**Kick-off memo: cordless robotic pool cleaner**

Owners of private pools with level floors want the floor clean without hoses, cables or an afternoon with a pole. We will offer them a battery robot that is dropped in, cleans by itself, and is lifted out and emptied. It belongs at the cheap end of the market, so cost weighs heavily in every choice. Walls and waterline are not part of the job.

Targets:

- Volume: 50,000 a year.
- Coverage: a floor of up to 80 m² on one charge, in pools 3 to 12 m long. The owner may adapt it to the pool, but without tools or an app.
- Running: 1.5 hours per charge, at 40 W.
- Cleaning: at least 3 m³/h through the filter. Grains of 0.15 mm and larger stay in, and so does a load of 0.5 kg of wet leaves and sand, also when the robot stops or is lifted.
- Water: IP68, at 3 m depth, in chlorinated water. It will lie in the summer sun between uses.
- Size and mass: within 420 x 320 x 210 mm and 5 kg dry, to suit one person and a pool-side box.
- Lifting: one hand must be able to lift it out full of water. Most of the water should be gone within 20 seconds.
- Emptying: no tools, and no more than 30 N on any fastening.
- Safety: a 5.6 mm test rod, for a small child's finger, must not reach any part that a motor turns, even when the robot is open for emptying.
- Charging: from our existing charger, 12.6 V and 2.5 A, with a 5.5 x 2.1 mm barrel plug.

We have our own moulding and assembly, and steady suppliers for machined, cast, sheet-metal, extruded, wire and rubber parts, electronics, batteries and motors. Any usual volume process is open.

The designer's answer:

Positions are in mm: x to the nose, y to the left, z up from the floor, with the origin under the middle.

**1. What the targets ask for**

- Coverage: with a 110 mm mouth, 80 m² in 90 minutes needs 80 / 0.11 / 90 = 8 m/min without overlap. Unguided runs overlap, so I aim at 14 m/min, which sweeps 139 m².
- Energy: 40 W x 1.5 h = 60 Wh.
- Lifting: 4.3 kg of robot and about 6 litres of water weigh about 100 N.
- Depth: 3 m of water presses with 30 kPa.

**2. The pump is also the drive**

Driven wheels would need a geared motor beside the pump's, a wet drive out to the wheels, and more weight for grip. A filter pump has to throw its water out anyway. At 58 L/min, through about 445 mm² of outlet, the jet leaves at 2.2 m/s and pushes with 0.97 kg/s x 2.2 = 2.1 N. I estimate 14 m/min from that. The price is that it can't climb, which nobody asks for.

To reverse, one pump could have a turning nozzle, but that needs an actuator. I use two equal pumps back to back, one running at a time. The extra motor shares all its mouldings with the first.

Without slip, the 40 mm propeller would move about 130 L/min at 4,300 rpm; 58 is 45% of this. The jet takes 2.3 W, and 5 kPa across a dirty screen 4.8 W. At an assumed 35% efficiency that is 20 W at the shaft. The motor gives 0.06 N m x 450 rad/s = 27 W.

A PVC flap closes the idle outlet. PVC sinks, so weight and suction both shut it. Behind it, a grid with 5 mm slots keeps fingers out. The guard's intake slots are 4 mm wide, for when the tray is off.

**3. Runs that never retrace, without a steering motor**

Fixed axles would send it back along its own line. Each axle therefore swings on a post, between a fixed stop and a dial with flats for 8, 6, 4 and 2 degrees. One wheel runs on a 5 mm pin, the other on a 30 mm drum, which drags more. Per newton on a wheel and unit of friction, the drag difference turns the axle with (15 - 2.5)/25 x 65 = 32 mm, against about 10 mm at the post. The leading axle goes to its dial, the trailing one to its stop. With a 220 mm wheelbase, the radius is 1.6 to 6.3 m, for small and large pools.

**4. Knowing that it has reached a wall**

A timer would suit only one pool length. A vane on the lid leans in the passing water and stands up when the robot stalls. A Hall sensor reads its magnet through the pod's wall, so the vane needs no opening in it.

**5. One dry pod**

Battery, board and both motors share one ABS pod, 96 x 122 x 84. The battery lies lowest, the motors at z 124, the board above them. All wiring stays inside, and no cable crosses a moving joint.

- The rim has a 2.5 mm cord in a 1.9 mm groove, squeezed by a quarter. Ten screws close it.
- Each motor hangs on a glass-filled PBT cap with an O-ring and a greased two-lip shaft seal. A magnetic coupling would not wear, but costs too much here.
- The 3 mm floor spans 90 mm: 0.4 x 0.03 MPa x (90/3)² = 11 MPa at 3 m.
- Water past a worn seal would short a bare pack. Its cell ends and protection board are therefore potted, in silicone so soft that the cells can still vent. Two bare leak contacts, 1 mm above the floor, lie across its thermistor: less than 10 ml of pool water makes it read about 70 °C. Above 45 °C the controller bars charging, and from 60 °C it stops the pumps.
- Gas from the cells could burst a closed pod. A silicone umbrella valve in its top lets it out at 20 kPa. Air that the sun warms from 25 to 70 °C reaches only 101 x 45/298 = 15 kPa, and water presses the valve shut.

The charger's 12.6 V fixes three cells in series. Two in parallel give 11.1 V x 6 Ah = 67 Wh.

**6. Heavy enough to stay down, and the right way up**

The sealed pod weighs only about as much as the water it displaces. Six steel plates, 114 x 44 x 5, add 1.17 kg low in the tray; two foam floats lie above the filter. I estimate 0.67 kg on the wheels under water, and without the plates it would float. The jet, 129 mm up, tips with 2.1 x 0.129 = 0.27 N m; the weight resists with 6.6 N x 0.11 = 0.73 N m.

**7. Dirt goes in, only water should come out**

Two slots in the tray take water in at 0.31 m/s, about twice the settling speed of 1 mm sand. Silicone flaps close them when the flow stops. The 106 micrometre mesh covers most of the tray. Four drain flaps empty only the room above the mesh. The robot hangs about 50 degrees nose down from its handle, so two of them lie in the nose, in sumps walled off from the dirt.

**8. Lifting and opening**

The handle leans back so that the load's line passes within about 15 mm of the middle of its roots, which are 56 long: fore and aft, they are mostly pulled and little bent. Its crown, as a plain beam over 272 mm with 71 N each way, reaches about 18 MPa; ABS bears about 40. A solid handle would show sink marks, so it is a channel with a welded back strip.

Two acetal latches hold the tray. Each hook is 18 wide and snaps over a 0.6 mm bump on a 30 degree ramp. I estimate 104 N on the front hook when lifted full.

**9. Making it at 50,000 a year**

Moulds pay at this volume, and walls get draft accordingly.

- ABS: shell, turret, lid, handle and pod, for stiffness and good screw holes. Outside pieces are UV-stabilised.
- PP: tray, filter frame and hubs; the ballast covers weld to the tray.
- Acetal: latches, carriers and dials, which slide or spring.
- PC: guard, window and light guide.
- Silicone, pressed: inlet and drain flaps, scrapers, button, charge cap, gasket. The flaps and scrapers have studs that pull through holes in the tray.
- TPE tyres, moulded onto the hubs.
- Stamped, coated plates; headed 316 axle pins.

Bought: 545 motors with long stainless shafts, seals, pack, relief valve, sealed charge socket, plugs, mesh, magnet and stainless screws.

Wiring: 1 mm² leads with XT30 plugs for battery and motors, XH plugs for the rest, in loops long enough to connect with the pod open.

**10. Order of assembly**

1. Screw handle and turret band to the shell, drop in the outlet flaps, screw on the lid.
2. Fit seal and motor to each cap.
3. Fit socket, light guide, relief valve, button and board to the pod body, then both motor units.
4. Strap the battery into the cover, connect, close the pod, test for leaks.
5. Add propellers and guards.
6. Screw the pod into the inverted shell, then the floats. Fit vane and charge cap.
7. Fit flaps, scrapers, ballast, axles and dials to the tray; lay in the filter.
8. Pin on the latches, close the halves.

Service: the pod comes out with the tray off and four screws undone. Latch pins can be driven out.

**11. Check against the brief**

- 80 m², pools of 3 to 12 m: missed by calculation, and to be tested; coverage rests on chance overlap, so 139 m² swept leaves e^(-139/80) = 18% of the floor untouched. The slots must reach further across and be narrower; by how much has to be worked out, with the ballast beside them, and tried with wet leaves, which must still pass. The dials are set by hand, without tools.
- 50,000 a year: met; at an assumed minute a shot, the shell's mould runs about 830 hours.
- 1.5 h at 40 W: met only with a new battery: 67 / 40 = 1.67 h. Once more than a tenth of its capacity has gone, it falls short of 1.5 h. Still open: the brief must say whether an aged one has to reach it, which takes larger cells.
- 3 m³/h: to be tested; only about 3.0 expected through a dirty mesh, as the gap round the button, the drain of the vane's well and two vents in the shell draw in about 0.3 past it. They must be narrowed or get flaps.
- 0.15 mm grains: missed in part. The mesh holds them, but the filter's flange has no seal, and about a twentieth of the flow passes round it. A loose seal would add a part to every emptying, so the flange needs a moulded-on TPE lip, also round its drain openings; its squeeze must be checked against the latches' 30 N.
- 0.5 kg of dirt, kept in: missed for sand, which can wash out through four open 2.5 mm vents in the wheel wells' roofs. They need mesh; the rest is to be tested.
- IP68 at 3 m: to be tested. The shaft seals will wear first. Water can then reach the lithium cells, which lie lowest, and they can catch fire or burst the pod: hence the potted pack, its leak contacts and the relief valve. To be tested too: that the contacts trip, that the valve stays tight, and that it keeps up with a burning cell.
- Chlorine and sun: missed for the battery, as a pod at 70 °C is too hot for usual cells, which bear about 60: it needs a sun cover or hardier cells. Other material choices made; to be tested, above all the acetal hooks, which chlorine attacks.
- Size: met, 376 x 288 x 185 of 420 x 320 x 210.
- Mass: met, 4.3 of 5 kg.
- One-hand lift at 100 N: to be tested, above all the latch hook and the handle's screws; the handle's crown holds a steady pull by calculation, but jerks and its weld have yet to be reckoned.
- Draining in 20 s: to be tested; I estimate 85% out after 15 s.
- 30 N to open and to shut: to be tested. I estimate 17 to 28 N to open without the filter's new lip, so a rough hook or a stiff lip can take it past 30; the hook's bump must then be lower.
- 5.6 mm rod: met, with 5 and 4 mm slots.
- Charger: met, with a 5.5 x 2.1 socket, 3 x 4.2 = 12.6 V, and 2.5 A through plugs for 3 A.
- Cost: not costed; to be summed from quotes before release.

One more weak spot: the status lamps show through a periscope that reflects fully only in air. They are for reading on the deck, and will be dim under water.

The model that follows does not yet have the wider, narrower slots, the filter's lip, the changed vents and gaps, or the sun cover or hardier cells. All these changes must be made before its release.

design.py (build123d, millimetres) builds the pieces and their assembly, and ends with product, the parts list, where each made piece names the folder of its shop programs. Its other words: bodies: what moves as one, the first standing still; joins: how the copies of a body hold; joints: a tree, each at 0 in the pose drawn; holds_by: the pair that keeps a setting, or hand, or load; stops: copies that meet at the end of a range; followers: pushed along until they touch; rolls: how it runs on the floor; cables: drawn only; order: each copy with the way it comes from, and how far; show: about six seconds of the product at work; along: threaded on before the wire is fixed; limbs: a latch, tab or flap that bends as part of its piece; yearly: how many are made in a year; spec: the ratings, loads, sizes and flows of such a product; drives: what moves each axis; tools: tool points with their payload. Part 1 of 3:

FILE: design.py
import functools
import math

from build123d import *


DRAFT = 1  # degrees, on walls along a mould's pull
RIB_DRAFT = 0.6  # on ribs, bosses and bores


def tan(degrees):
    return math.tan(math.radians(degrees))


def polar(radius, degrees):
    return radius * math.cos(math.radians(degrees)), radius * math.sin(math.radians(degrees))


def four(x, y):
    return [(x, y), (-x, y), (-x, -y), (x, -y)]


# ---- outer form: level outlines as (z, nose, tail, half width, corner radius, radius of the bowed sides, of the bowed ends)
SEAM_Z = 46  # where shell and tray meet
FOOT_Z = 113  # the turret's foot
LID_Z = 146.5  # the lid's rim
SEAM = (SEAM_Z, 185, 185, 142, 75, 1100, 480)
FOOT = (FOOT_Z, 96, 96, 86, 47, 560, 300)
CROWN = (LID_Z, 85, 85, 75, 40, 620, 320)
SHELL_ROWS = [
    SEAM,
    (57, 184.5, 184.6, 141.6, 75, 1100, 480),
    (68, 183, 183.8, 140.8, 75, 1100, 480),
    (78, 179, 182, 139.3, 75, 1100, 470),
    (86, 171.5, 178.5, 137, 75, 1050, 460),
    (92, 160.5, 173, 133.5, 73, 1000, 440),
    (96.5, 147, 164.5, 128.5, 70, 950, 420),
    (100, 132, 151, 121, 65, 850, 390),
    (102.8, 118, 132, 110, 59, 740, 360),
    (105.5, 107, 113, 98.5, 54, 640, 330),
    (108.8, 100.5, 102, 91, 50, 580, 310),
    (FOOT_Z, 96.5, 96.5, 86.5, 47.5, 560, 300),
]
FACET_ROWS = [(50, 143.4, 1100), (63, 141.2, 1050), (77, 136.4, 880), (91, 127.4, 660), (104, 112.4, 560), (116, 94, 520)]  # the shoulders' flanks: z, half width, bow
SCOOP_ROWS = [(93, 113, 49), (103, 104.3, 48), (117, 99.5, 44), (132, 96.5, 40), (147, 93.7, 37), (160, 90.5, 35), (170, 86.7, 34), (179, 81.5, 33)]  # the hollow in the nose: x, floor, half width
RIDGE_X = -146  # the ridge across the tail
RIDGE_ROWS = [(86, 62, 29, 94, 20, 900, 300), (96, 53, 27.5, 92, 18, 900, 300), (103, 35, 24.5, 85, 15, 900, 300), (107.5, 21, 21, 74, 12, 900, 320), (110.3, 12, 16.5, 61, 8.5, 900, 380), (111.6, 5.5, 11.5, 44, 5.5, 900, 500)]
TRAY_Z = 9  # the tray's underside
TRAY_ROWS = [
    (TRAY_Z, 169, 169, 126.5, 62, 1000, 440),
    (10.8, 175.5, 175.5, 133, 67, 1050, 460),
    (16, 180.8, 180.8, 138.2, 71, 1100, 470),
    (23, 183.1, 183.1, 140.3, 73.5, 1100, 480),
    (31, 184.1, 184.1, 141.2, 74.5, 1100, 480),
    (38.5, 184.6, 184.6, 141.6, 74.8, 1100, 480),
    SEAM,
]
LID_ROWS = [
    CROWN,
    (150.5, 83.6, 83.6, 73.6, 39, 620, 320),
    (154.4, 80.8, 80.8, 70.9, 37, 600, 310),
    (157.8, 76.2, 76.2, 66.4, 34, 560, 300),
    (160.6, 69.5, 69.5, 59.5, 30, 500, 270),
    (163, 60, 60, 50, 26, 420, 230),
    (165, 48, 48, 39, 21, 330, 180),
    (166.5, 34, 34, 26, 15, 230, 130),
]
LID_SCOOP_ROWS = [(-80, 158.8, 24), (-55, 162.9, 24), (-20, 165.1, 25), (15, 165.2, 26), (44, 163.9, 26), (64, 161.6, 25), (80, 157.6, 24)]
# the handle, from its root to its middle: y and z of the outer face, lean of the section from level, thickness, x of the front and the rear edge
ROOT_Z = 93
HANDLE_ROWS = [
    (136.4, ROOT_Z, 0, 11, -39, -95),
    (134, 109, 11, 10.6, -56, -108),
    (129, 125.5, 20, 10.2, -74, -121.5),
    (121.3, 142, 29, 9.8, -92, -135),
    (111.3, 158, 37, 9.4, -109.5, -148.5),
    (98.5, 171.5, 50, 9, -124.5, -160),
    (82.5, 180, 72, 8.6, -134.5, -167.5),
    (62, 183.2, 85, 8.4, -138, -170.5),
    (32, 184.6, 88, 8.4, -139.5, -171.5),
    (0, 185, 90, 8.4, -140, -172),
]

# ---- fastenings
PILOT = {2.2: 1.7, 2.9: 2.3, 3.5: 2.8}  # cored holes for thread-forming screws
CLEAR = {2.2: 2.5, 2.9: 3.3, 3.5: 3.9}
BOSS = {2.2: 5.2, 2.9: 6.6, 3.5: 7.4}
STUD_D, BARB_D, STUD_TAIL = 3.2, 4.6, 10  # pull-through studs of the silicone pieces

# ---- shell
WALL = 3.4  # of shell and tray
SKIRT_HALF, SKIRT_Z, SKIRT_Y = 39.5, 29, 143.8
LIP, FLANGE_T = 1.5, 2  # the shell's outer lip, and the filter's flange behind it
ROOT_SPOTS = [(x, side * 130.2) for x in (-52, -82) for side in (1, -1)]  # the handle's spigots
SPIGOT_D, SPIGOT_L = 7, 10
RIM_RIBS_X, RIM_RIBS_Y = (-112, -22, 22, 70), (-60, -28, 28, 60)  # press the filter down
FLOAT_X, FLOAT_PITCH, FLOAT_Z, FLOAT_SEAT_Z = 124, 90, (65, 87), 82
FLOAT_SIZE = (44, 160)
VENTS, VENT_D = [(-165.5, 25), (-165.5, -25)], 2.5  # behind the ridge: they let the air out as it sinks nose down
HANDLE_SKIN, HANDLE_BACK = 2.6, 3  # a channel and its welded back strip

# ---- latches
LATCH_AT = (181.8, 0, 40)
LATCH_W, KNUCKLE_R, LATCH_PIN_D, LATCH_SWING = 23, 5.6, 3, 60
HOOK_R, HOOK_W, HOOK_BUMP, HOOK_RAMP = 13, 18, 0.6, 30  # the ramp's slope is in degrees
HOOK_T = (2.5, 1.3)  # at its root, which carries the tray full of water, and where it springs
HOOK_SEAT = 23  # degrees back from under the pivot: the ramp rises from here to the crest
HOOK_CREST = HOOK_SEAT + math.degrees(HOOK_BUMP / tan(HOOK_RAMP) / HOOK_R)
LIP_W, LIP_Y, LIP_NOSE = 3.2, 3.6, 1.2  # the two ribs that the hook carries, and how far they reach past the pivot
LUG_W, LUG_R, LUG_THROAT, LUG_PLAY = 3.4, 3.4, 50, 0.3  # the throat ends so many degrees back from over the pivot
LUGS_Y = (-7.2, 0, 7.2)
BRAKE_RING, BRAKE_SEAT = (3, 1), (4.55, 1.2)  # an O-ring 3 x 1, squeezed by a fifth, brakes the pin with about 12 N mm and holds the open latch up
NOTCH_X, NOTCH_W, LEDGE_Z = 166, 30, (31, 33.6)
POCKET_X = NOTCH_X + 0.8  # the back of the tray's notch, at the seam
FLARE, FLARE_ROWS = 20, [(4, 134.5), (SEAM_Z + 2, 137.7)]  # the bevel on the edges of the tray's waists: its angle, and z and y of its foot

# ---- turret
BAND_WALL, DECK_T, LID_WALL = 2.7, 2.5, 2.5
BAND_SCREWS = [(58, 57), (-58, 54), (-58, -54), (58, -57)]  # front and rear differ, so that the band fits one way
LID_SCREWS = [(66, 44), (-67, 42), (-67, -42), (66, -44)]  # and so does the lid
CUP_D, LID_CUP_Z = 11.6, 140.5
FLAP_AT, FLAP_TILT, FLAP_SWING = (81, 0, 143), 16, 80
FLAP_W, FLAP_H, FLAP_T, FLAP_BACK = 56, 25.5, 2, 1.6  # FLAP_BACK: from the pivot to the face that seats
MOUTH_GAP = 0.3  # between a guard and the back of the seat
FLAP_LUG, FLAP_LUG_Y = (3.4, 3.2), 22  # the two lugs on its top edge
PIVOT_D, PIVOT_Y = 2.4, 31
RECESS_W, RECESS_Z = 59.2, (117, 143.95)
OUTLET_Z = (120, 138.8)
GRID_BAR, GRID_SLOT, GRID_TIE = 2, 5, 1.8  # a child's finger of 5.6 stays out
BUTTON_AT, BUTTON_D, BUTTON_TOP, RING_D, RING_TOP = (-25, 0), 18, 166.4, 21.5, 165.7
RING_SCREW_Y, RING_T = 15.5, 3.2
BUTTON_FLANGE, BUTTON_SQUEEZE, BUTTON_COLLAR = 2, 0.4, 8
SWITCH_H, SWITCH_GAP = 9.5, 1.8  # 5 m of water and a cooled pod push the button in by 1.2
WINDOW = Plane((-55, 0, 161), x_dir=(1, 0, 0.115), z_dir=(-0.115, 0, 1))  # the floor of its recess
WINDOW_SIZE = (26, 25)
CAP = Plane((-39, -48.5, 160.4), x_dir=(1, 0, 0.07), z_dir=(-0.07, -0.19, 1))
CAP_SIZE, CAP_STUD = (21, 21), (-33, -41.8)
NAIL_DISH = (-8, 5, 9.5)  # behind the cap's lip: its x on the cap's plane, and its radius at the floor and at the rim
VANE_AT, VANE_SWING, POCKET = (-44.5, 43.5, 163.2), 45, (35, 19)
VANE_BULGE, VANE_WALL = 6, 1.5  # a plain half-round cup
MAGNET_DROP, MAGNET_BOSS, TAIL_W = 15, 8.2, 8.8
MAGNET = (4, 3)  # so light that 6 m/min lean the vane by 20 degrees
BRACKET_Z, BRACKET_SCREW = 160.4, (-37.5, 57)

# ---- sealed pod and pumps
POD, POD_R, POD_Z, POD_TOP, POD_FLOOR, POD_WALL = (96, 122), 12, 94, 154, 70, 3
POD_SCREWS = four(34, 66.8) + four(53.8, 40) + [(0, 66.8), (0, -66.8)]
POD_MOUNTS = [(17, 76), (-17, 76), (-20, -76), (20, -76)]  # left and right differ, so that the pod fits one way
EAR_W, EAR_SOCKET, GUSSET_Z = 13.4, 3.5, 108.5  # each ear has a socket for the shell's boss, between two gussets
POD_PEGS = [(48.6, 61.6), (-48.6, 61.6)]  # on one side only, so that the cover fits one way
POD_FLANGE_T, COVER_FLANGE_T = 3, 4.2
GASKET_CORD, GASKET_OUT, GROOVE = 2.5, 0.2, (3.2, 1.9)  # GASKET_OUT: the cord's middle, outside the pod's wall
WELL = (-26, 30, 138)  # the corner that the pod leaves free for the vane
PUMP_Z, MOTOR_X = 124, 53.5  # the shafts' height, the motors' front faces
MOTOR_D, MOTOR_L, SHAFT_D, SHAFT_L = 35.8, 50, 3.175, 26.5  # size 545
MOTOR_PILOT, MOTOR_SCREWS = (13, 4.5), [polar(12.5, 135), polar(12.5, -45)]
BONDED_SEAL = (7.5, 1)  # under each motor screw, sunk flush
COLLAR_D, PORT_D, ORING_BORE = 48.6, 40.6, 43.5
EAR_R = 29
CAP_SCREWS, GUARD_SCREWS = [polar(EAR_R, 45), polar(EAR_R, 225)], [(EAR_R, 0), (-EAR_R, 0)]
CAP_T, SEAL_AT, SEAL = 3, 6.2, (10, 4)
PROP_D, PROP_AT, PROP_L, BLADES, SHAFT_FLAT = 40, 12, 9.5, 3, 1.1
BLADE_ROWS = [(3, 6), (9, 13), (15, 20), (21, 26)]  # radius, width across
BLADE_Z, BLADE_T = (3, 8.5), 1.5
DUCT_D, DUCT_WALL = 41.9, 2.1
SOCKET_AT, SOCKET_FLAT, SOCKET_NECK, SOCKET_GASKET = (-36.5, -50), 3.6, 6.6, 0.8  # M8 x 0.75 with a flat; the gasket as squeezed
SOCKET_Z, SOCKET_PINS = POD_TOP - POD_WALL - SOCKET_GASKET, 9
GUIDE_AT, GUIDE_D, GUIDE_ARM = (-41.2, 0), 4.4, (14, 5.6, 4.2)
RELIEF_AT, RELIEF_D = (15, 0), 15  # the valve that lets gas out of the pod
RELIEF_HOLES, RELIEF_HOLE_R, RELIEF_HOLE_D = 6, 4.4, 2.2  # under its rim: their number, distance from its stem, and width
BOARD_Z, BOARD_T = 144, 1.6
BOARD_OUTLINE = [(42, 53), (-21, 53), (-21, 25.5), (-43, 25.5), (-43, -36), (-24, -36), (-24, -53), (42, -53)]
BOARD_SCREWS = [(36, 47), (36, -47), (-39, 16), (-35, -29)]
POWER_PLUGS = {"J1": (24, 32), "J2": (6, 42), "J3": (6, -42)}  # battery, front motor, rear motor
SIGNAL_PLUGS = {"J4": (-14, -44), "J5": (26, -32), "J6": (-12, 44)}  # charger, electrodes, the pack's thermistor
POWER_PITCH, SIGNAL_PITCH = 5, 2.5  # XT30 and JST XH
POWER, SIGNAL = (10.2, 5.2, 10.7), (7.4, 5.8, 7)  # the headers' width, depth and height
POWER_GRIP, SIGNAL_GRIP = 6.8, 3  # how far the plugs stand out of them
CELL_PITCH, PACK, PACK_PLAY = 18.5, (70, 112, 19.4), 0.7  # six 18650 cells in a sleeve, and their room on each side
STRAP_X, STRAP_Z, STRAP_T = 39.8, 94.4, 2.5
PAD, PAD_R, PAD_Z = (30, 20, 3), 3, 83.7  # two pads press on the pack, and one at PAD_Z on each of its sides takes up its tolerance
ELECTRODES, ELECTRODE_L, ELECTRODE_Z = [(40, 28), (40, -28)], 16, 79  # M3 screws; ELECTRODE_Z: the top of their bosses
TAG_T, TAG_REACH, TAG_H = 0.5, 6.5, 8  # their ring terminals
POD_FEET = [(40, 0, 90), (-40, 0, 90), (0, 52, 0), (0, -52, 0)]  # x, y, turn: they hold the filter's bars down against the suction

# ---- tray and running gear
WAIST_HALF, WAIST_Y = 42.5, 122
BOX_X, BOX_L, BOX_Y, BOX_Z = -15, 46, 139.8, 18  # the drain boxes under the skirts
AXLE_X, TRACK, WHEEL_D, WHEEL_W, AXLE_D = 110, 130, 50, 16, 5
RIM_D, AXLE_L, END_PLAY = 44, 31, 0.4
ARCH_Z, ARCH_PITCH = WHEEL_D + 3, TRACK - 1  # the wheel wells' ceilings, and their distance across
ARCHES = four(AXLE_X, ARCH_PITCH / 2)
CARRIER_END = (TRACK - WHEEL_W) / 2 - END_PLAY
# Each axle swings freely on its post. Its wheel on one side runs on a drum instead of the thin pin, and so lags: with three times the post's
# friction, this throws the leading axle against its dial and the trailing one against its fixed stop. Every run thus bends to the left of its
# own way, on a radius of 220 / tan(swing), 1.6 to 6.3 m, and none retraces the last.
SWINGS = (8, 6, 4, 2)  # degrees, at the dial's four flats
DRUM_R, DRUM_WALL, DRUM_END = 15, 2.2, 4.2  # DRUM_END: past the wheel's middle
ARM_R, PEG_R = 26, 3.5  # the axle's arm, and its round end
DIAL_Y, DIAL_R, DIAL_H, DIAL_WALL = 18, 14.1, 20, 2.2
TONGUE, TONGUE_AT = (20, 3.4, 1.6), (-1, 16.9)  # the dial's spring
PIP_AT, PIP_R, PIP_H = (7, TONGUE_AT[1]), 1.5, 1.1
CHANNEL_Z, POST_D, POST_Z, BEAM_T = 33, 8, 19, 2.8
POSTS = [(AXLE_X, 0), (AXLE_X + ARM_R, DIAL_Y)]  # of the axle and of its dial
SLOT_X, SLOT, CHIMNEY_Z = 44, (15, 110), 26  # suction slots
INLET_STUD_X, INLET_STUDS = 30.5, (-48, -16, 16, 48)
SCRAPER_X, SCRAPER_L, SCRAPER_STUDS = 17, 130, (-56, -28, 0, 28, 56)
DRAIN, DRAIN_STUD, DRAIN_FOLD = (38, 14), 3.6, 6.4
SUMP, SUMP_WALL = (98.4, 87.4), 2.2  # the nose's corners beyond this x and y are walled off from the dirt, and drain the room over the filter
SUMP_HOLES = [(128, 108, 12, 18), (144, 102, 12, 16), (159, 96, 10, 10)]  # in the filter's shelves over them: x, y, length, width
KEY_X, KEY_Y, KEY_T, KEY_Z = -RIM_RIBS_X[0], (122, 130.5), 3.2, 54  # two ribs of the tray: a filter or a shell that is the wrong way round lands on them
DRAINS = [(x, side * y, z) for x, y, z in ((BOX_X, 130.5, BOX_Z), (122, 97, TRAY_Z)) for side in (1, -1)]  # the second pair, in the sumps, lies lowest when it hangs by the handle
BALLAST, BALLAST_R, PLATES = (114, 44, 5), 6, 3  # so many a side: they sink the sealed pod, and keep the wheels down
BALLAST_Y, BALLAST_WALL, BALLAST_PLUG = 88.5, 2.2, 1.2  # their pockets are welded shut
BALLAST_ROOM = 1.2  # over the bare plates, for their powder coat and the sheet's tolerance
CRUSH_PITCH, CRUSH_D = (80, 26), (2.2, 0.8)  # four pips of the cover bridge that room: their pitch, and root and tip
BALLAST_TOP = TRAY_Z + WALL + PLATES * BALLAST[2] + BALLAST_ROOM + BALLAST_PLUG
SCREEN_Z, SCREEN_T, FILTER_WALL = 62, 0.3, 2.2
FILTER_FOOT = (SEAM_Z, 161, 161, 118.5, 52, 2000, 700)
FILTER_TOP = (SCREEN_Z, 158, 158, 115.5, 50, 2000, 700)
FILTER_BARS, BAR_W, BAR_RIB = (-56, 0, 56), 9, (2.2, 12)


def plan(z, nose, tail, b, r, side, end):
    """A level outline: two bowed sides and two bowed ends, joined by round corners."""
    a = (nose + tail) / 2
    side_centre, end_centre = Vector(0, b - side), Vector(a - end, 0)
    apart = end_centre - side_centre
    along = ((side - r) ** 2 - (end - r) ** 2 + apart.length**2) / (2 * apart.length)
    way = apart.normalized()
    centre = side_centre + way * along + Vector(way.Y, -way.X) * math.sqrt((side - r) ** 2 - along**2)
    u, v = (centre - end_centre).normalized(), (centre - side_centre).normalized()
    p, m, q = (four(*tuple(centre + w * r)[:2]) for w in (u, (u + v).normalized(), v))
    with BuildSketch(Plane((nose - a, 0, z))) as outline:
        with BuildLine():
            ThreePointArc(p[3], (a, 0), p[0])
            ThreePointArc(p[0], m[0], q[0])
            ThreePointArc(q[0], (0, b), q[1])
            ThreePointArc(q[1], m[1], p[1])
            ThreePointArc(p[1], (-a, 0), p[2])
            ThreePointArc(p[2], m[2], q[2])
            ThreePointArc(q[2], (0, -b), q[3])
            ThreePointArc(q[3], m[3], p[3])
        make_face()
    return outline.sketch


def inset(row, by, z=None):
    return (row[0] if z is None else z, *(size - by for size in row[1:]))


def inward(rows, wall):
    """The rows of the surface that lies one wall inside."""
    out = []
    for k, row in enumerate(rows):
        before, after = rows[max(k - 1, 0)], rows[min(k + 1, len(rows) - 1)]
        lean = math.atan2((sum(before[1:4]) - sum(after[1:4])) / 3, after[0] - before[0])
        out.append(inset(row, wall * math.cos(lean), row[0] - wall * math.sin(lean)))
    return out


def hull(rows, ruled=False):
    with BuildPart() as body:
        loft([plan(*row) for row in rows], ruled=ruled)
    return body.part


def facets(wall=0):
    """All that lies between the two flanks."""
    with BuildPart() as body:
        for z, half, bow in FACET_ROWS:
            y, reach = half - 0.82 * wall, 200
            sag = bow - math.sqrt(bow**2 - reach**2)
            with BuildSketch(Plane.XY.offset(z - 0.57 * wall)):
                with BuildLine():
                    ThreePointArc((reach, y - sag), (0, y), (-reach, y - sag))
                    Line((-reach, y - sag), (-reach, sag - y))
                    ThreePointArc((-reach, sag - y), (0, -y), (reach, sag - y))
                    Line((reach, sag - y), (reach, y - sag))
                make_face()
        loft()
        with Locations((0, 0, FACET_ROWS[0][0] - 0.57 * wall)):
            Box(420, 320, 60, align=(Align.CENTER, Align.CENTER, Align.MAX))
    return body.part


def scoop(rows, flare, rise, wall=0):
    """A shallow trough along x, whose banks rise by `rise` over `flare`."""
    with BuildPart() as body:
        for x, floor, half in rows:
            z = floor - wall
            with BuildSketch(Plane.YZ.offset(x)):
                with BuildLine():
                    Line((-half, z), (half, z))
                    TangentArc((half, z), (half + flare, z + rise), tangent=(1, 0))
                    Line((half + flare, z + rise), (-half - flare, z + rise))
                    TangentArc((-half, z), (-half - flare, z + rise), tangent=(-1, 0))
                make_face()
        loft()
    return body.part


@functools.cache
def shell_form(wall=0):
    """The shell's outer body, or with `wall` the room in it."""
    rows = inward(SHELL_ROWS, wall)
    if wall:
        rows[0] = inset(SEAM, wall, SEAM_Z - 1)
        rows[-1] = inset(SHELL_ROWS[-1], 0.35 * wall, FOOT_Z - wall)
    with BuildPart() as body:
        add(hull(rows))
        add(facets(wall), mode=Mode.INTERSECT)
        add(scoop(SCOOP_ROWS, 24, 12, wall), mode=Mode.SUBTRACT)
        with Locations((RIDGE_X, 0)):
            add(hull(inward(RIDGE_ROWS, wall)))
    return body.part


@functools.cache
def lid_form(wall=0):
    rows = inward(LID_ROWS, wall)
    if wall > 0:
        rows[0] = inset(CROWN, wall - 0.4, LID_Z - 1.5)
    with BuildPart() as body:
        add(hull(rows))
        add(scoop(LID_SCOOP_ROWS, 24, 6, wall), mode=Mode.SUBTRACT)
    return body.part


def arch(section, rows=HANDLE_ROWS):
    """A loft along the handle; section(thickness, front, rear) gives corners as (x, distance from the middle surface)."""
    with BuildPart() as body:
        for side, (y, z, lean, thick, front, rear) in [(-1, row) for row in rows] + [(1, row) for row in rows[-2::-1]]:
            out_y, out_z = polar(1, lean)
            out = Vector(0, side * out_y, out_z)
            with BuildSketch(Plane(Vector(0, side * y, z) - out * thick / 2, (1, 0, 0), Vector(1, 0, 0).cross(out))) as cut:
                corners, nose = section(thick, front, rear)
                Polygon(*corners, align=None)
                if nose:
                    fillet(cut.vertices().sort_by(Axis.X)[-2:], nose)
        loft()
    return body.part


def post(d, z0, z1, draft=RIB_DRAFT):
    """A round post or hole, d across at z0, that narrows toward z1."""
    with BuildPart() as body:
        with BuildSketch(Plane.XZ):
            Polygon((0, z0), (d / 2, z0), (d / 2 - abs(z1 - z0) * tan(draft), z1), (0, z1), align=None)
        revolve(axis=Axis.Z)
    return body.part


def turned(*profile):
    """A body of revolution about z from corners (radius, z)."""
    with BuildPart() as body:
        with BuildSketch(Plane.XZ):
            Polygon(*profile, align=None)
        revolve(axis=Axis.Z)
    return body.part


def pilot(screw, z0, z1):
    """The cored hole for a thread-forming screw that enters at z0, with its lead-in."""
    r, way = PILOT[screw] / 2, math.copysign(1, z1 - z0)
    return turned((0, z0), (screw / 2 + 0.1, z0), (r, z0 + 0.5 * way), (r - abs(z1 - z0) * tan(0.5), z1), (0, z1))


def block(length, width, r, z0, z1, draft=DRAFT):
    """A block with round corners that narrows from z0 toward z1."""
    less = abs(z1 - z0) * tan(draft)
    with BuildPart() as body:
        for z, by in ((z0, 0), (z1, less)):
            with BuildSketch(Plane.XY.offset(z)):
                if r:
                    RectangleRounded(length - 2 * by, width - 2 * by, r - by)
                else:
                    Rectangle(length - 2 * by, width - 2 * by)
        loft(ruled=True)
    return body.part


def across(width, *profile):
    """A side profile of corners (x, z), drawn out evenly along y."""
    with BuildPart() as body:
        with BuildSketch(Plane.XZ):
            Polygon(*profile, align=None)
        extrude(amount=width / 2, both=True)
    return body.part


def rod(d, y0, y1):
    """A cylinder along y."""
    with BuildPart() as body:
        with BuildSketch(Plane.XZ.offset(-y0)):
            Circle(d / 2)
        extrude(amount=y0 - y1)
    return body.part


def common(first, *others):
    with BuildPart() as body:
        add(first)
        for other in others:
            add(other, mode=Mode.INTERSECT)
    return body.part


def both_ends(shape):
    return [shape, shape.rotate(Axis.Z, 180)]


def both_sides(shape):
    return [shape, shape.mirror(Plane.XZ)]


def stud(grip, tail=STUD_TAIL):
    """A stud that stands on z = 0 and grips a wall. Its tail shows on the far side before the barb enters."""
    barb = [(0, -0.5), (STUD_D / 2, -0.5), (STUD_D / 2, grip), (BARB_D / 2, grip), (BARB_D / 2, grip + 0.5), (1.1, grip + 2.6)]
    return turned(*barb, *([(0.9, grip + 2.6 + tail)] if tail else []), (0, grip + 2.6 + tail))


def stud_hole(z0, z1):
    """For a stud that enters at z0, with its lead-in."""
    r = STUD_D / 2
    return turned((0, z0), (r + 0.6, z0), (r, z0 + math.copysign(0.8, z1 - z0)), (r, z1), (0, z1))


# ================================================================ shell and handle
def root_pad(wall=0):
    """The raised pad under the handle's left root; its front runs on in the line of the handle."""
    y, _, _, _, front, rear = HANDLE_ROWS[0]
    with BuildPart() as pad:
        for z, nose, tail, out, toe in ((56, front + 36, rear - 2.5, y + 2.2, 1.4), (ROOT_Z - wall, front + 0.5 + wall, rear - 0.5, y + 0.2, 0)):
            with BuildSketch(Plane.XY.offset(z)) as level:
                Polygon((nose - 1.4 * wall, 112 + wall), (nose - 1.4 * wall, out + toe - wall), (tail + wall, out - toe - wall), (tail + wall, 112 + wall), align=None)
                fillet(level.vertices().sort_by(Axis.Y)[-2:], 3.2 - 0.7 * wall)
        loft(ruled=True)
    return pad.part


def skirt_outline(less=0):
    half, low = SKIRT_HALF - less, SKIRT_Z + less
    with BuildSketch(Plane.XZ) as outline:
        with BuildLine():
            Polyline((2 - half, low + 4), (-half, SEAM_Z), (0.5 - half, 66), (half - 0.5, 66), (half, SEAM_Z), (half - 2, low + 4))
            ThreePointArc((half - 2, low + 4), (0, low), (2 - half, low + 4))
        make_face()
        fillet(outline.vertices().sort_by(Axis.Y)[:2], 8)
    return outline.sketch


def skirt():
    with BuildPart() as tab:
        with BuildSketch(Plane.YZ):
            with BuildLine():
                Polyline((139.9, 65), (139.9, 49), (140.7, 49), (SKIRT_Y - 2.8, SKIRT_Z - 1), (SKIRT_Y, SKIRT_Z - 1))
                TangentArc((SKIRT_Y, SKIRT_Z - 1), (139.9, 65), tangent=(-tan(DRAFT), 1))
            make_face()
        extrude(amount=50, both=True)
        extrude(skirt_outline(), amount=150, dir=(0, 1, 0), mode=Mode.INTERSECT)
    return tab.part


def over_pivot(radius, back):
    """A point (x, z) of the knuckle or the lug, so many degrees back from straight over the latch's pivot."""
    return polar(radius, 90 + back)


def lug_throat(width):
    """About the pivot: the knuckle's skin swings through it, and its end is the stop of the open latch."""
    with BuildPart() as throat:
        add(rod(2 * KNUCKLE_R + 0.6, -width / 2, width / 2))
        add(across(width, (0, 0), over_pivot(12, LUG_THROAT), (12, 12), (12, -12), (0, -12)), mode=Mode.INTERSECT)
    return throat.part


def lug_profile(width):
    """Its back stands in the tray's notch, and keeps the tray from sliding against the latch."""
    x, _, z = LATCH_AT
    back, wall, rim_z = POCKET_X + LUG_PLAY, SEAM[1] - 1, SEAM_Z + FLANGE_T
    with BuildPart() as lug:
        add(across(width, (back, rim_z), (back + 0.1, z - 2.4), (back + 1.6, z - 4.6), (x, z - LUG_R), (x, SEAM_Z), (wall, SEAM_Z), (wall, 52), (190, 60), (190, FOOT_Z), (NOTCH_X, FOOT_Z), (NOTCH_X, rim_z)))
        with Locations(LATCH_AT):
            add(lug_throat(width), mode=Mode.SUBTRACT)
            add(rod(2 * LUG_R, -width / 2, width / 2))
    return lug.part


def lug_bore(reach=LATCH_W / 2):
    """About the pivot: for the pin, with a seat for the O-ring in the last lug."""
    with BuildPart() as bore:
        add(rod(LATCH_PIN_D + 0.2, -reach, reach))
        add(rod(BRAKE_SEAT[0], -reach, LUGS_Y[0] - LUG_W / 2 + BRAKE_SEAT[1]))
    return bore.part


def latch_lugs(top):
    """They hang inside the nose and reach forward under the rim, into the latch's knuckle."""
    root = LUG_W + 2 * (FOOT_Z - LATCH_AT[2]) * tan(0.55)
    lug = common(lug_profile(LUG_W + 2), block(420, root, 0, FOOT_Z, LEDGE_Z[1], 0.55), block(420, 20, 0, 0, top, 0))
    with BuildPart() as lugs:
        with Locations(*[(0, y) for y in LUGS_Y]):
            add(lug)
        with Locations(LATCH_AT):
            add(lug_bore(), mode=Mode.SUBTRACT)
    return lugs.part


def lug_fence():
    """It stands round the lugs on the filter's flange, over the rim of the tray's notch, and shuts them off from the suction."""
    rim_z = SEAM_Z + FLANGE_T
    with BuildPart() as fence:
        with Locations((NOTCH_X + 18.4, 0)):
            add(block(40, NOTCH_W + 4.8, 4, FOOT_Z, rim_z, 0.55))
        with Locations((NOTCH_X + 20.7, 0)):
            add(block(40, NOTCH_W, 2, rim_z, FOOT_Z, 0.55), mode=Mode.SUBTRACT)
    return fence.part


def shell_opening():
    """Where the pod and its guards rise into the turret."""
    with BuildPart() as cut:
        add(block(POD[0] + 3, POD[1] + 8, 4, FOOT_Z + 3, FOOT_Z - WALL - 0.5, 0))
        add(block(200, 98, 0, FOOT_Z + 3, FOOT_Z - WALL - 0.5, 0))
        extrude(plan(*inset(FOOT, 6, FOOT_Z - 5)), amount=10, mode=Mode.INTERSECT)
    return cut.part


@functools.cache
def shell_core():
    """The shell's middle surface, to which ribs and bosses reach."""
    with BuildPart() as body:
        add(shell_form(WALL / 2))
        add(both_sides(root_pad(WALL / 2)))
    return body.part


@functools.cache
def make_shell():
    rim_z = SEAM_Z + FLANGE_T
    floats = four(FLOAT_X, FLOAT_PITCH / 2)
    with BuildPart() as room:
        add(shell_form(WALL))
        add(both_sides(root_pad(WALL)))
    with BuildPart() as ribs:
        with Locations(*[(x, side * 141) for x in RIM_RIBS_X for side in (1, -1)]):
            add(block(2.4, 30, 0, 100, rim_z, 0.55))
        with Locations(*[(end * 184, y) for y in RIM_RIBS_Y for end in (1, -1)]):
            add(block(38, 2.6, 0, FOOT_Z, rim_z, 0.55))
        with Locations((SUMP[0] + 4, SUMP[1] + 29), (SUMP[0] + 4, -SUMP[1] - 29)):
            add(block(2.4, 52, 0, 104, rim_z, 0.55))  # hold the filter's shelves on the sumps
        add(both_ends(lug_fence()))
        with Locations(*floats):
            add(post(BOSS[3.5], 110, FLOAT_SEAT_Z))
            add(block(20, 2, 0, 110, FLOAT_Z[1], RIB_DRAFT))
        with Locations(*ROOT_SPOTS):
            add(post(SPIGOT_D + 4.6, ROOT_Z, ROOT_Z - SPIGOT_L - 2.7))
        add(both_ends(latch_lugs(FOOT_Z - 2)))
        add(shell_core(), mode=Mode.INTERSECT)
    with BuildPart() as shell:
        add(shell_form())
        add(both_sides(root_pad()))
        add(room.part, mode=Mode.SUBTRACT)
        add(ribs.part)
        add(both_sides(skirt()))
        add(hull([inset(SEAM, LIP - 0.05, SEAM_Z - 1), inset(SEAM, LIP + 0.05, rim_z)], ruled=True), mode=Mode.SUBTRACT)
        add(both_ends(latch_lugs(51)))
        add(hull([inset(FOOT, 3.5, FOOT_Z - 0.5), inset(FOOT, 4, FOOT_Z + 1.4)], ruled=True))  # centres the band
        add(hull([inset(FOOT, 6.3, FOOT_Z), inset(FOOT, 5.8, FOOT_Z + 2)], ruled=True), mode=Mode.SUBTRACT)
        add(shell_opening(), mode=Mode.SUBTRACT)
        with Locations(*BAND_SCREWS):
            add(post(BOSS[2.9], FOOT_Z - 1, FOOT_Z - 13.3))
            add(pilot(2.9, FOOT_Z, FOOT_Z - 11.5), mode=Mode.SUBTRACT)
        with Locations(*VENTS):
            add(post(VENT_D, FOOT_Z, 98, 0), mode=Mode.SUBTRACT)
        with Locations(*POD_MOUNTS):
            add(post(BOSS[3.5], FOOT_Z - 1, POD_Z + POD_FLANGE_T))
            add(pilot(3.5, POD_Z + POD_FLANGE_T, FOOT_Z - 2.5), mode=Mode.SUBTRACT)
        for x, y in floats:
            with Locations((x, y)):
                add(pilot(3.5, FLOAT_SEAT_Z, 95.6 if x > 0 else 103.6), mode=Mode.SUBTRACT)
        with Locations(*ROOT_SPOTS):
            add(post(SPIGOT_D + 0.4, ROOT_Z + 1, ROOT_Z - SPIGOT_L - 0.2), mode=Mode.SUBTRACT)
            add(post(CLEAR[3.5], ROOT_Z, ROOT_Z - SPIGOT_L - 2.7, 0), mode=Mode.SUBTRACT)
    return shell.part


def flank(thick, front, rear, x):
    """Half the handle's thickness at x: it thins toward its front edge, for draft."""
    return thick / 2 + ((front + rear) / 2 - x) * tan(0.9)


def strap(thick, front, rear, x0, x1, less=0):
    a, b = (flank(thick, front, rear, x) - less for x in (x0, x1))
    return [(x0, -a), (x1, -b), (x1, b), (x0, a)]


def handle_hollow(less, front_wall, past):
    """The channel in the handle, open to the rear; it stops over the roots."""
    with BuildPart() as hollow:
        add(arch(lambda t, f, r: (strap(t, f, r, r - past, f - front_wall, less), 0)))
        with Locations((-100, 0)):
            add(across(320, (-130, ROOT_Z + less - 2), (130, ROOT_Z + less + 1.5), (130, 200), (-130, 200)), mode=Mode.INTERSECT)
    return hollow.part


@functools.cache
def make_handle():
    with BuildPart() as handle:
        add(arch(lambda t, f, r: (strap(t, f, r, r + HANDLE_BACK, f), 2)))
        add(handle_hollow(HANDLE_SKIN, 4, 3), mode=Mode.SUBTRACT)
        with Locations(*ROOT_SPOTS):
            add(post(SPIGOT_D, ROOT_Z + 0.5, ROOT_Z - SPIGOT_L))
            add(pilot(3.5, ROOT_Z - SPIGOT_L, ROOT_Z + 1), mode=Mode.SUBTRACT)
    return handle.part


@functools.cache
def make_handle_back():
    """Closes the channel, so that the handle is a stiff, airtight box."""
    with BuildPart() as tongue:
        add(arch(lambda t, f, r: (strap(t, f, r, r + 1, r + HANDLE_BACK + 1.4, HANDLE_SKIN + 0.06), 0)))
        with Locations((-100, 0, ROOT_Z + 4)):
            Box(260, 320, 120, align=(Align.CENTER, Align.CENTER, Align.MIN), mode=Mode.INTERSECT)
    with BuildPart() as back:
        add(arch(lambda t, f, r: (strap(t, f, r, r, r + HANDLE_BACK), 0)))
        add(tongue.part)
    return back.part


def under_pivot(radius, back):
    """A point (x, z) of the hook or the lip, so many degrees back from straight under the latch's pivot."""
    return polar(radius, -90 - back)


def half_hook():
    with BuildPart() as hook:
        for y in (0, HOOK_W / 2):
            top, short = HOOK_R + y * tan(RIB_DRAFT), math.degrees(y * tan(RIB_DRAFT) / HOOK_R)
            thick, thin = (HOOK_R + t - y * tan(RIB_DRAFT) for t in HOOK_T)
            tip = [(top, HOOK_SEAT), (top - HOOK_BUMP, HOOK_CREST), (top - HOOK_BUMP, HOOK_CREST + 2), (top + 0.4, HOOK_CREST + 12 - short), (thin - 0.2, HOOK_CREST + 10 - short)]
            tip, root, heel = [under_pivot(*point) for point in tip], under_pivot(top, -9), under_pivot(thick, -18)
            blend = under_pivot(top - 1.2, -16.5)
            with BuildSketch(Plane.XZ.offset(y)):
                with BuildLine():
                    seat = ThreePointArc(tip[0], under_pivot(top, 0), root)
                    TangentArc(root, blend, tangent=seat % 1)
                    Polyline(*tip)
                    ThreePointArc(tip[-1], under_pivot(thin, 15), heel)
                    Line(heel, blend)
                make_face()
        loft(ruled=True)
    return hook.part


def make_latch():
    """About its pivot. Its hook carries the tray's lip under the pivot, and springs over it with the bump at its tip."""
    with BuildPart() as latch:
        with BuildSketch(Plane.XZ):
            with BuildLine():
                Polyline((4.8, -8), (6.4, -17.2), (4.2, -17.2), (2.3, -8), (2.3, 0), (KNUCKLE_R - 0.15, -1))
                ThreePointArc((KNUCKLE_R - 0.15, -1), (4.75, -4.6), (4.8, -8))
            make_face()
            Circle(KNUCKLE_R)
        extrude(amount=LATCH_W / 2, both=True, taper=DRAFT)
        with BuildSketch(Plane.YZ.offset(-7)) as face:
            with Locations((0, -4)):
                Rectangle(LATCH_W + 0.2, 26)
            fillet(face.vertices().sort_by(Axis.Y)[:2], 3.5)
        extrude(amount=15, mode=Mode.INTERSECT)
        add(both_sides(half_hook()))
        add(latch_slots(), mode=Mode.SUBTRACT)
        add(latch_bore(), mode=Mode.SUBTRACT)
    return latch.part


def latch_bore(reach=LATCH_W / 2):
    """It goes right through, so that the pin can be driven out and a worn latch changed."""
    r, half = LATCH_PIN_D / 2 - 0.02, LATCH_W / 2
    return turned((0, -half), (r, -half), (r, half - 0.5), (r + 0.4, half), (r + 0.4, reach + 1), (0, reach + 1)).rotate(Axis.X, -90)


def latch_slots():
    """Room for the lugs; their upper faces are the stop of the open latch, their lower ones of the shut latch."""
    stop, eye = over_pivot(7, LUG_THROAT - LATCH_SWING), LUG_R + 0.25
    width = LUG_W + 0.4
    with BuildPart() as slots:
        with Locations(*[(0, y) for y in LUGS_Y]):
            add(across(width, (0, 0), stop, (-9, stop[1]), (-9, -eye - 0.35), (0, -eye)))
            add(rod(2 * eye, -width / 2, width / 2))
    return slots.part


def make_float():
    low, high = FLOAT_Z
    with BuildPart() as foam:
        add(block(*FLOAT_SIZE, 12, 0, high - low, 2))
        fillet(foam.faces().sort_by(Axis.Z)[-1].edges(), 4)
        with GridLocations(1, FLOAT_PITCH, 1, 2):
            add(post(BOSS[3.5] + 0.6, 0, high - low, 1), mode=Mode.SUBTRACT)
            add(post(16, 0, FLOAT_SEAT_Z - low, 2), mode=Mode.SUBTRACT)
    return foam.part


# ================================================================ turret
def seat_x(z, behind=0):
    """Where the flap's seat, or a plane behind it, lies at height z."""
    return FLAP_AT[0] + (FLAP_AT[2] - z) * tan(FLAP_TILT) - (FLAP_BACK + 0.02 + behind) / math.cos(math.radians(FLAP_TILT))


def before_seat(behind=0, width=80):
    return across(width, (seat_x(105, behind), 105), (140, 105), (140, 150), (seat_x(150, behind), 150))


def flap_recess():
    low, high = RECESS_Z
    with BuildPart() as recess:
        with BuildSketch(Plane.YZ.offset(100)) as mouth:
            with Locations((0, (low + high) / 2)):
                Rectangle(RECESS_W + 0.4, high - low + 0.3)
            fillet(mouth.vertices().sort_by(Axis.Y)[:2], 4.5)
            fillet(mouth.vertices().sort_by(Axis.Y)[-2:], 1.6)
        extrude(amount=-24, taper=RIB_DRAFT)
        add(across(RECESS_W - 1.6, (82.8, high - 2), (100, high - 2), (100, high + 2), (89.3, high + 2), (82.8, high - 0.1)))  # its brow is square to the wall
        add(before_seat(), mode=Mode.INTERSECT)
    return recess.part


def outlet(behind=2.6):
    """Through the seat, with a grid that keeps fingers off the propeller."""
    low, high = OUTLET_Z
    with BuildPart() as way:
        with BuildSketch(Plane.YZ.offset(70)) as mouth:
            Polygon((-20, low), (20, low), (20, PUMP_Z + 5), (13.5, high), (-13.5, high), (-20, PUMP_Z + 5), align=None)
            fillet(mouth.vertices(), 2)
            with Locations((0, (low + high) / 2)):
                with GridLocations(GRID_BAR + GRID_SLOT, 1, 5, 1):
                    Rectangle(GRID_BAR, 50, mode=Mode.SUBTRACT)
                Rectangle(50, GRID_TIE, mode=Mode.SUBTRACT)
        extrude(amount=19)
        add(before_seat(behind), mode=Mode.INTERSECT)
    return way.part


def flap_slot():
    """The flap drops in from above, and its pivots into open bearings."""
    x, _, z = FLAP_AT
    with BuildPart() as slot:
        add(across(RECESS_W - 0.6, (seat_x(z - 2), z - 2), (x + 1.8, z - 2), (x + 1.9, LID_Z + 1), (seat_x(LID_Z + 1), LID_Z + 1)))
        half = PIVOT_D / 2 + 0.15
        add(across(2 * PIVOT_Y + 0.6, (x - half, z), (x + half, z), (x + half + 0.05, LID_Z + 1), (x - half - 0.05, LID_Z + 1)))
        with Locations(FLAP_AT):
            add(rod(2 * half, -PIVOT_Y - 0.3, PIVOT_Y + 0.3))
    return slot.part


def band_room(wall):
    return hull([inset(FOOT, wall - 0.33, FOOT_Z - 1), inset(CROWN, wall - 0.33 * DECK_T * wall / BAND_WALL, LID_Z - DECK_T * wall / BAND_WALL)], ruled=True)


@functools.cache
def make_band():
    with BuildPart() as housing:  # round each flap's recess
        add(block(220, 2 * PIVOT_Y + 4.4, 0, LID_Z, RECESS_Z[0] - 2.3))
        add(before_seat(2.5), mode=Mode.INTERSECT)
        add(hull([inset(FOOT, 1), inset(CROWN, 1)], ruled=True), mode=Mode.INTERSECT)
    with BuildPart() as band:
        add(hull([FOOT, CROWN], ruled=True))
        add(band_room(BAND_WALL), mode=Mode.SUBTRACT)
        add(block(POD[0] + 3, POD[1] + 4, 6, LID_Z + 1, LID_Z - DECK_T - 0.1, 0), mode=Mode.SUBTRACT)
        add(block(2 * seat_x(LID_Z, 2.5) + 2, 52, 0, LID_Z + 1, LID_Z - DECK_T - 0.1, 0), mode=Mode.SUBTRACT)
        with Locations((-50, 35)):
            add(block(22.6, 23, 2, LID_Z + 1, LID_Z - DECK_T - 0.1, 0), mode=Mode.SUBTRACT)  # room for the vane's well
        add(both_ends(housing.part))
        for cut in (flap_recess(), outlet(), flap_slot()):
            add(both_ends(cut), mode=Mode.SUBTRACT)
        with Locations(*BAND_SCREWS):
            add(post(CUP_D, LID_Z - 1, FOOT_Z))
            add(post(CUP_D - 4.2, LID_Z, FOOT_Z + DECK_T), mode=Mode.SUBTRACT)
            add(post(CLEAR[2.9], FOOT_Z + 3, FOOT_Z, 0), mode=Mode.SUBTRACT)
        with Locations(*LID_SCREWS):
            add(post(CUP_D - 0.6, LID_Z - 1, LID_CUP_Z - DECK_T))
            add(post(BOSS[2.9] + 0.4, LID_Z, LID_CUP_Z), mode=Mode.SUBTRACT)
            add(post(CLEAR[2.9], LID_Z, LID_CUP_Z - DECK_T, 0), mode=Mode.SUBTRACT)
    return band.part

def make_outlet_flap():
    """About its pivot; x is its outer face's normal."""
    face = FLAP_T - FLAP_BACK
    with BuildPart() as flap:
        with BuildSketch(Plane.YZ.offset(-FLAP_BACK)):
            with Locations((0, -FLAP_LUG[1])):
                RectangleRounded(FLAP_W, FLAP_H - FLAP_LUG[1], 3.5, align=(Align.CENTER, Align.MAX))
            with GridLocations(2 * FLAP_LUG_Y, 1, 2, 1):
                Rectangle(FLAP_LUG[0], FLAP_LUG[1] + 1, align=(Align.CENTER, Align.MAX))
        extrude(amount=FLAP_T)
        add(both_sides(rod(2 * FLAP_BACK - 0.1, FLAP_LUG_Y - FLAP_LUG[0] / 2, FLAP_LUG_Y + FLAP_LUG[0] / 2)))
        add(both_sides(rod(PIVOT_D, FLAP_LUG_Y, PIVOT_Y)))
        with BuildSketch(Plane.YZ.offset(face)):
            for length, z in ((22, -8.5), (16.5, -13)):
                with Locations((0, z)):
                    SlotOverall(length, 1.3)
            Polygon((-6.5, -17.3), (0, -22.8), (6.5, -17.3), align=None)
        extrude(amount=0.6, taper=15)
    return flap.part


def tile(plane, size, more, low, high):
    """A patch with round front corners in a leaning plane, drawn straight up from `low` to `high` over it."""
    with BuildPart() as body:
        with BuildSketch(plane.offset(low)) as outline:
            Rectangle(size[0] + 2 * more, size[1] + 2 * more)
            fillet(outline.vertices().sort_by(Axis.X)[-2:], 5 + more)
            fillet(outline.vertices().sort_by(Axis.X)[:2], 1.5 + more)
        extrude(amount=high - low, dir=(0, 0, 1))
    return body.part


def nail_dish(wall=0):
    """A dish in the lid, which lets a finger under the charge cap's lip."""
    x, floor, rim = NAIL_DISH
    return CAP * Pos(x, 0) * turned((0, -wall), (floor + wall / 2, -wall), (2 * rim - floor + wall / 2, 4.8 - wall), (0, 4.8 - wall))


def vane_well(wall=0):
    """Shut off from the suction, so that no water passes the filter by. Its end walls stop the magnet's boss."""
    x, y, z = VANE_AT
    top, reach = 170, polar(MAGNET_DROP, VANE_SWING - 90)
    length = 2 * (reach[0] + MAGNET_BOSS / 2 + 0.02 + (top - z - reach[1]) * tan(DRAFT))
    deep = TAIL_W + 1.4
    steps = (((x + 2, y), POCKET, z - 5.2), ((x, y), (length, POCKET[1]), z - 11.3), ((x, y + (deep - POCKET[1]) / 2), (length, deep), z - MAGNET_DROP - MAGNET_BOSS / 2 - 0.7))
    with BuildPart() as well:
        for at, size, floor in steps:
            with Locations(at):
                add(block(size[0] + 2 * wall, size[1] + 2 * wall, 1 + wall, top, floor - wall))
        if not wall:
            with Locations(at):
                add(post(3, floor + 1, floor - 2, 0))  # sand and water drain here
    return well.part


def slot_cover():
    """A rib that stands on the band round a flap's slot, and shuts it off from the suction."""
    back = seat_x(LID_Z, 2.2)
    with BuildPart() as rib:
        with Locations((back + 10, 0)):
            add(block(20.3, 2 * PIVOT_Y + 3.4, 0, LID_Z + 14, LID_Z, RIB_DRAFT))
        with Locations((back + 11.5, 0)):
            add(block(20, 2 * PIVOT_Y - 0.2, 0, LID_Z, LID_Z + 14, RIB_DRAFT), mode=Mode.SUBTRACT)
    return rib.part


def lid_openings():
    x, y, z = VANE_AT
    with BuildPart() as cuts:
        with Locations(BUTTON_AT):
            add(post(RING_D + 1, 170, 161))  # the gap vents the turret
        add(tile(WINDOW, WINDOW_SIZE, 0.3, 0, 6))
        add(tile(WINDOW, WINDOW_SIZE, -1.3, -2.5, 1))
        add(tile(CAP, CAP_SIZE, 0.3, 0, 6))
        add(nail_dish())
        with Locations(SOCKET_AT):
            add(post(11.4, 166, 156))
        with Locations(CAP_STUD):
            add(post(STUD_D, 166, 156, 0))
        add(vane_well())
        with Locations((x, y - POCKET[1] / 2)):
            add(block(2.4, 6, 0, 168, z - 1.05))  # carries the pin's free end
        with Locations((x + 4, BRACKET_SCREW[1])):
            add(block(16.2, 9.2, 0, 170, BRACKET_Z))  # the bracket's seat
        with Locations(BRACKET_SCREW):
            add(pilot(2.2, BRACKET_Z, BRACKET_Z - 7.9))
    return cuts.part


@functools.cache
def make_lid():
    x, y, z = VANE_AT
    with BuildPart() as inside:
        with Locations(*LID_SCREWS):
            add(post(BOSS[2.9] + 0.45, 165, LID_Z - 1))
        add(tile(WINDOW, WINDOW_SIZE, 1.8, -1.7, 4))
        add(tile(CAP, CAP_SIZE, 1.8, -1.7, 4))
        add(nail_dish(1.7))
        add(both_ends(slot_cover()))
        with Locations(BRACKET_SCREW):
            add(post(BOSS[2.2] + 0.6, 165, BRACKET_Z - 9.2))
        with Locations((x + 4, BRACKET_SCREW[1])):
            add(block(19, 12, 2, 166, BRACKET_Z - 2))  # under the bracket's seat
        with Locations((x, y - POCKET[1] / 2 - 2.5)):
            add(block(5.6, 4.2, 1, 166, z - 2.6))  # under the slot for the pin's free end
        add(common(vane_well(1.6), block(200, 200, 0, LID_Z, 170, 0)))
        add(lid_form(LID_WALL / 2), mode=Mode.INTERSECT)
        add(common(vane_well(1.6), block(200, 200, 0, WELL[2], LID_Z + 1, 0)))
        with Locations(*LID_SCREWS):
            add(post(BOSS[2.9], LID_Z, LID_CUP_Z))
    with BuildPart() as lid:
        add(lid_form())
        add(lid_form(LID_WALL), mode=Mode.SUBTRACT)
        add(inside.part)
        with Locations(*four(FLAP_AT[0], PIVOT_Y - 1)):
            add(block(2.3, 2, 0, LID_Z + 2.4, FLAP_AT[2] + PIVOT_D / 2 + 0.2))  # close the flaps' bearings
        with Locations(*LID_SCREWS):
            add(pilot(2.9, LID_CUP_Z, 156.2), mode=Mode.SUBTRACT)
        add(lid_openings(), mode=Mode.SUBTRACT)
        with Locations(BUTTON_AT):
            add(post(RING_D + 4, 161.5, 163.5, 45), mode=Mode.SUBTRACT)  # leads the button's ring in
    return lid.part


def make_window():
    with BuildPart() as window:
        add(tile(Plane.XY, WINDOW_SIZE, 0, 0, 2.2))
        chamfer(window.faces().sort_by(Axis.Z)[-1].edges(), 0.4)
    return window.part


def make_charge_cap():
    """In the product's frame: a plug for the socket, a lip at the rear to lift it by, and a stud at the front that tethers it."""
    floor = lambda x, y: CAP.origin.Z - (Vector(x, y, CAP.origin.Z) - CAP.origin).dot(CAP.z_dir) / CAP.z_dir.Z
    with BuildPart() as cap:
        add(tile(CAP, CAP_SIZE, 0, 0, 2.4))
        with BuildSketch(CAP.offset(2.2)):
            with Locations((2.2 - CAP_SIZE[0] / 2, 0)):
                SlotOverall(CAP_SIZE[1] - 3, 2.4, rotation=90)
        extrude(amount=0.8, taper=20)
        add(CAP * Pos(-CAP_SIZE[0] / 2, 0) * across(CAP_SIZE[1] + 2, (-1, -0.5), (2.6, -0.5), (-1, 2)), mode=Mode.SUBTRACT)  # room for a nail
        with Locations(SOCKET_AT):
            add(turned((0, floor(*SOCKET_AT) + 1), (3.05, floor(*SOCKET_AT) + 1), (3.05, POD_TOP - 1), (2.5, POD_TOP - 2), (1.4, POD_TOP - 2), (1.3, POD_TOP + 4), (0, POD_TOP + 4)))
        with Locations(Location((*CAP_STUD, floor(*CAP_STUD)), (180, 0, 0))):
            add(stud(2.2, 0))  # so short that it is pushed in
    return cap.part


def make_vane():
    """About its pivot: a cupped paddle above, the magnet below."""
    half = POCKET[1] / 2 - 0.6
    with BuildPart() as vane:
        with BuildSketch(Plane.YZ) as paddle:
            Polygon((half, 13), (-18, 13), (-18, 9.5), (-half, 4.5), (-half, -9.8), (half, -9.8), align=None)
            fillet(paddle.vertices().filter_by(lambda v: v.Y > 9), 1.5)
        extrude(amount=0.9, both=True)
        with Locations((0, TAIL_W / 2 - half)):
            add(block(2.6, TAIL_W, 0, -8, -MAGNET_DROP, 0))
        add(vane_bulge(0))
        add(vane_bulge(VANE_WALL), mode=Mode.SUBTRACT)
        add(rod(4.2, -half, half + 0.6))
        with Locations((0, 0, -MAGNET_DROP)):
            add(rod(MAGNET_BOSS, -half, MAGNET[1] + 1.5 - half))
            add(rod(MAGNET[0] + 0.08, -half, MAGNET[1] - half), mode=Mode.SUBTRACT)
        add(across(3, (-2, 9.3), (7, 9.2), (7, 12), (-2, 11.9)), mode=Mode.SUBTRACT)  # lets the air out of the cup
        add(rod(2.3, -12, 12), mode=Mode.SUBTRACT)
    return vane.part


def vane_bulge(wall):
    with BuildPart() as bulge:
        with BuildSketch(Plane.XY.offset(wall - 9)):
            Ellipse(VANE_BULGE - wall, 7.6 - wall)
            with Locations((-bool(wall), 0)):
                Rectangle(20, 20, align=(Align.MIN, Align.CENTER), mode=Mode.INTERSECT)
        extrude(amount=20.5 - 2 * wall)
        add(across(20, (-2, wall - 9), (8, wall - 8.6), (8, 8.6 - wall), (-2, 12.4 - wall)), mode=Mode.INTERSECT)
        if wall:  # the hub runs through on a web
            add(across(20, (-3, -2.12), (8, -2.24), (8, 2.24), (-3, 2.12)), mode=Mode.SUBTRACT)
    return bulge.part


def make_vane_bracket():
    """In the product's frame: holds the pin, whose free end lies in a blind slot of the lid. Its bar crosses the pocket."""
    x, y, z = VANE_AT
    edge = y + POCKET[1] / 2 + 0.2
    bar = x + VANE_BULGE / math.cos(math.radians(VANE_SWING)) + 1.5
    with BuildPart() as bracket:
        with Locations((x + 4.2, edge + 3.8)):
            add(block(15, 7.6, 2, BRACKET_Z, z - 0.6, 0))
        with Locations(BRACKET_SCREW):
            add(post(7.4, BRACKET_Z + 1, z + 1.9, 2))
        with Locations((x, 0, z)):
            add(rod(4.6, edge, edge + 7.6))
            add(rod(1.95, edge, edge + 6.2), mode=Mode.SUBTRACT)
        with Locations((bar + 1.1, y + 3)):
            add(block(2.2, 18, 0, z - 1.1, z + 1.1, 0))
        with Locations(BRACKET_SCREW):
            add(post(4.8, z + 2, z - 0.4, 2), mode=Mode.SUBTRACT)
            add(post(CLEAR[2.2], z, BRACKET_Z, 0), mode=Mode.SUBTRACT)
    return bracket.part


def make_button():
    """Stands on the pod's top; the ring squeezes its flange."""
    r, top = BUTTON_D / 2, BUTTON_TOP - POD_TOP
    stem = BOARD_Z + BOARD_T + SWITCH_H + SWITCH_GAP - POD_TOP
    with BuildPart() as button:
        with BuildSketch(Plane.XZ):
            with BuildLine():
                Polyline((0, top), (0, stem), (2.2, stem), (2.6, top - 2.2), (r - 1.8, top - 2.6), (r - 1.6, 0), (r + 1.6, 0), (r + 1.6, BUTTON_FLANGE), (r, BUTTON_FLANGE), (r - 0.1, top - 1))
                TangentArc((0, top), (r - 0.1, top - 1), tangent=(1, 0))
            make_face()
        revolve(axis=Axis.Z)
    return button.part


def make_button_ring():
    r, top, room = BUTTON_D / 2, RING_TOP - POD_TOP, BUTTON_FLANGE - BUTTON_SQUEEZE
    with BuildPart() as ring:
        with BuildSketch():
            Circle(r + 3.7)
            SlotCenterToCenter(2 * RING_SCREW_Y, 6.4, rotation=90)
        extrude(amount=RING_T)
        add(turned((0, 2), (RING_D / 2 + 0.15, 2), (RING_D / 2, top - 0.7), (RING_D / 2 - 0.7, top), (0, top)))
        add(turned((0, 0), (r + 2.6, 0), (r + 2.55, room), (r + 0.15, room), (r + 0.03, top), (0, top)), mode=Mode.SUBTRACT)
        with GridLocations(1, 2 * RING_SCREW_Y, 1, 2):
            Hole(CLEAR[2.2] / 2)
    return ring.part


def make_light_guide():
    """A periscope: its two faces at 45 degrees turn the lamps' light back along the arm, and up into the middle of the window."""
    (reach, width, high), r, land = GUIDE_ARM, GUIDE_D / 2, 0.5
    slope = high - land
    with BuildPart() as guide:
        with BuildSketch(Plane.XZ):
            Polygon((r + 0.2, 0), (r + 0.2, land), (r + 0.2 - slope, high), (-reach - slope / 2, high), (-reach - slope / 2, slope), (slope / 2 - reach, 0), align=None)
        extrude(amount=width / 2, both=True, taper=DRAFT)
        add(turned((0, 0.3), (r, 0.3), (r, -POD_WALL), (r - 0.2, -POD_WALL - 2), (0, -POD_WALL - 2)))
    return guide.part


# ================================================================ sealed pod
PUMP = Plane((MOTOR_X, 0, PUMP_Z), x_dir=(0, 1, 0), z_dir=(1, 0, 0))  # the front motor's face; z along its shaft


def pod_form(wall=0):
    with BuildPart() as body:
        add(block(POD[0] - 2 * wall, POD[1] - 2 * wall, POD_R - wall, POD_Z, POD_TOP - wall))
        fillet(body.faces().sort_by(Axis.Z)[-1].edges(), 3.6 - wall)
        with Locations((WELL[0] - 25, WELL[1] + 25)):
            add(block(50 + 2 * wall, 50 + 2 * wall, 3 + wall, POD_TOP + 1, WELL[2] - wall), mode=Mode.SUBTRACT)
    return body.part


def pod_flange(z, thick):
    with BuildPart() as flange:
        add(block(POD[0] + 8.4, POD[1] + 8.4, POD_R + 4.2, z, z + thick))
        with Locations(*POD_SCREWS, *POD_PEGS):
            add(post(BOSS[2.9] + 1, z, z + thick, DRAFT))
    return flange.part


def pod_ear():
    """About its screw, with the pod's wall toward -y. The socket takes the end of the shell's boss, with 0.15 of play a side."""
    seat, wall, r = POD_Z + POD_FLANGE_T, POD[1] / 2 - POD_WALL / 2 - POD_MOUNTS[0][1], BOSS[3.5] / 2
    top = seat + EAR_SOCKET
    gusset = common(across(4, (wall, seat - 1), (0, seat - 1), (0, top - 0.4), (wall + 1, GUSSET_Z), (wall, GUSSET_Z)).rotate(Axis.Z, 90), block(2.2, 60, 0, seat - 1, GUSSET_Z, RIB_DRAFT))
    with BuildPart() as ear:
        with Locations((0, (wall + EAR_W / 2) / 2)):
            add(block(EAR_W, EAR_W / 2 - wall, 0, POD_Z, seat))
        with Locations((0, wall / 2 - 4)):
            add(block(EAR_W + 0.02, EAR_W - wall + 8, EAR_W / 2 - 0.1, POD_Z, seat), mode=Mode.INTERSECT)
        add(post(2 * r + 4.4, seat - 1, top))
        with GridLocations(2 * r + 1.8, 1, 2, 1):
            add(gusset)
        add(turned((0, seat), (r - 0.02, seat), (r + 0.02, top - 0.8), (r + 0.8, top), (0, top)), mode=Mode.SUBTRACT)
    return ear.part


def flatted(d, flat, z0, z1):
    """A round neck or hole with one flat, toward +x, against turning."""
    with BuildPart() as body:
        with BuildSketch(Plane.XY.offset(z0)):
            Circle(d / 2)
            with Locations((flat, 0)):
                Rectangle(d, d, align=(Align.MIN, Align.CENTER), mode=Mode.SUBTRACT)
        extrude(amount=z1 - z0)
    return body.part
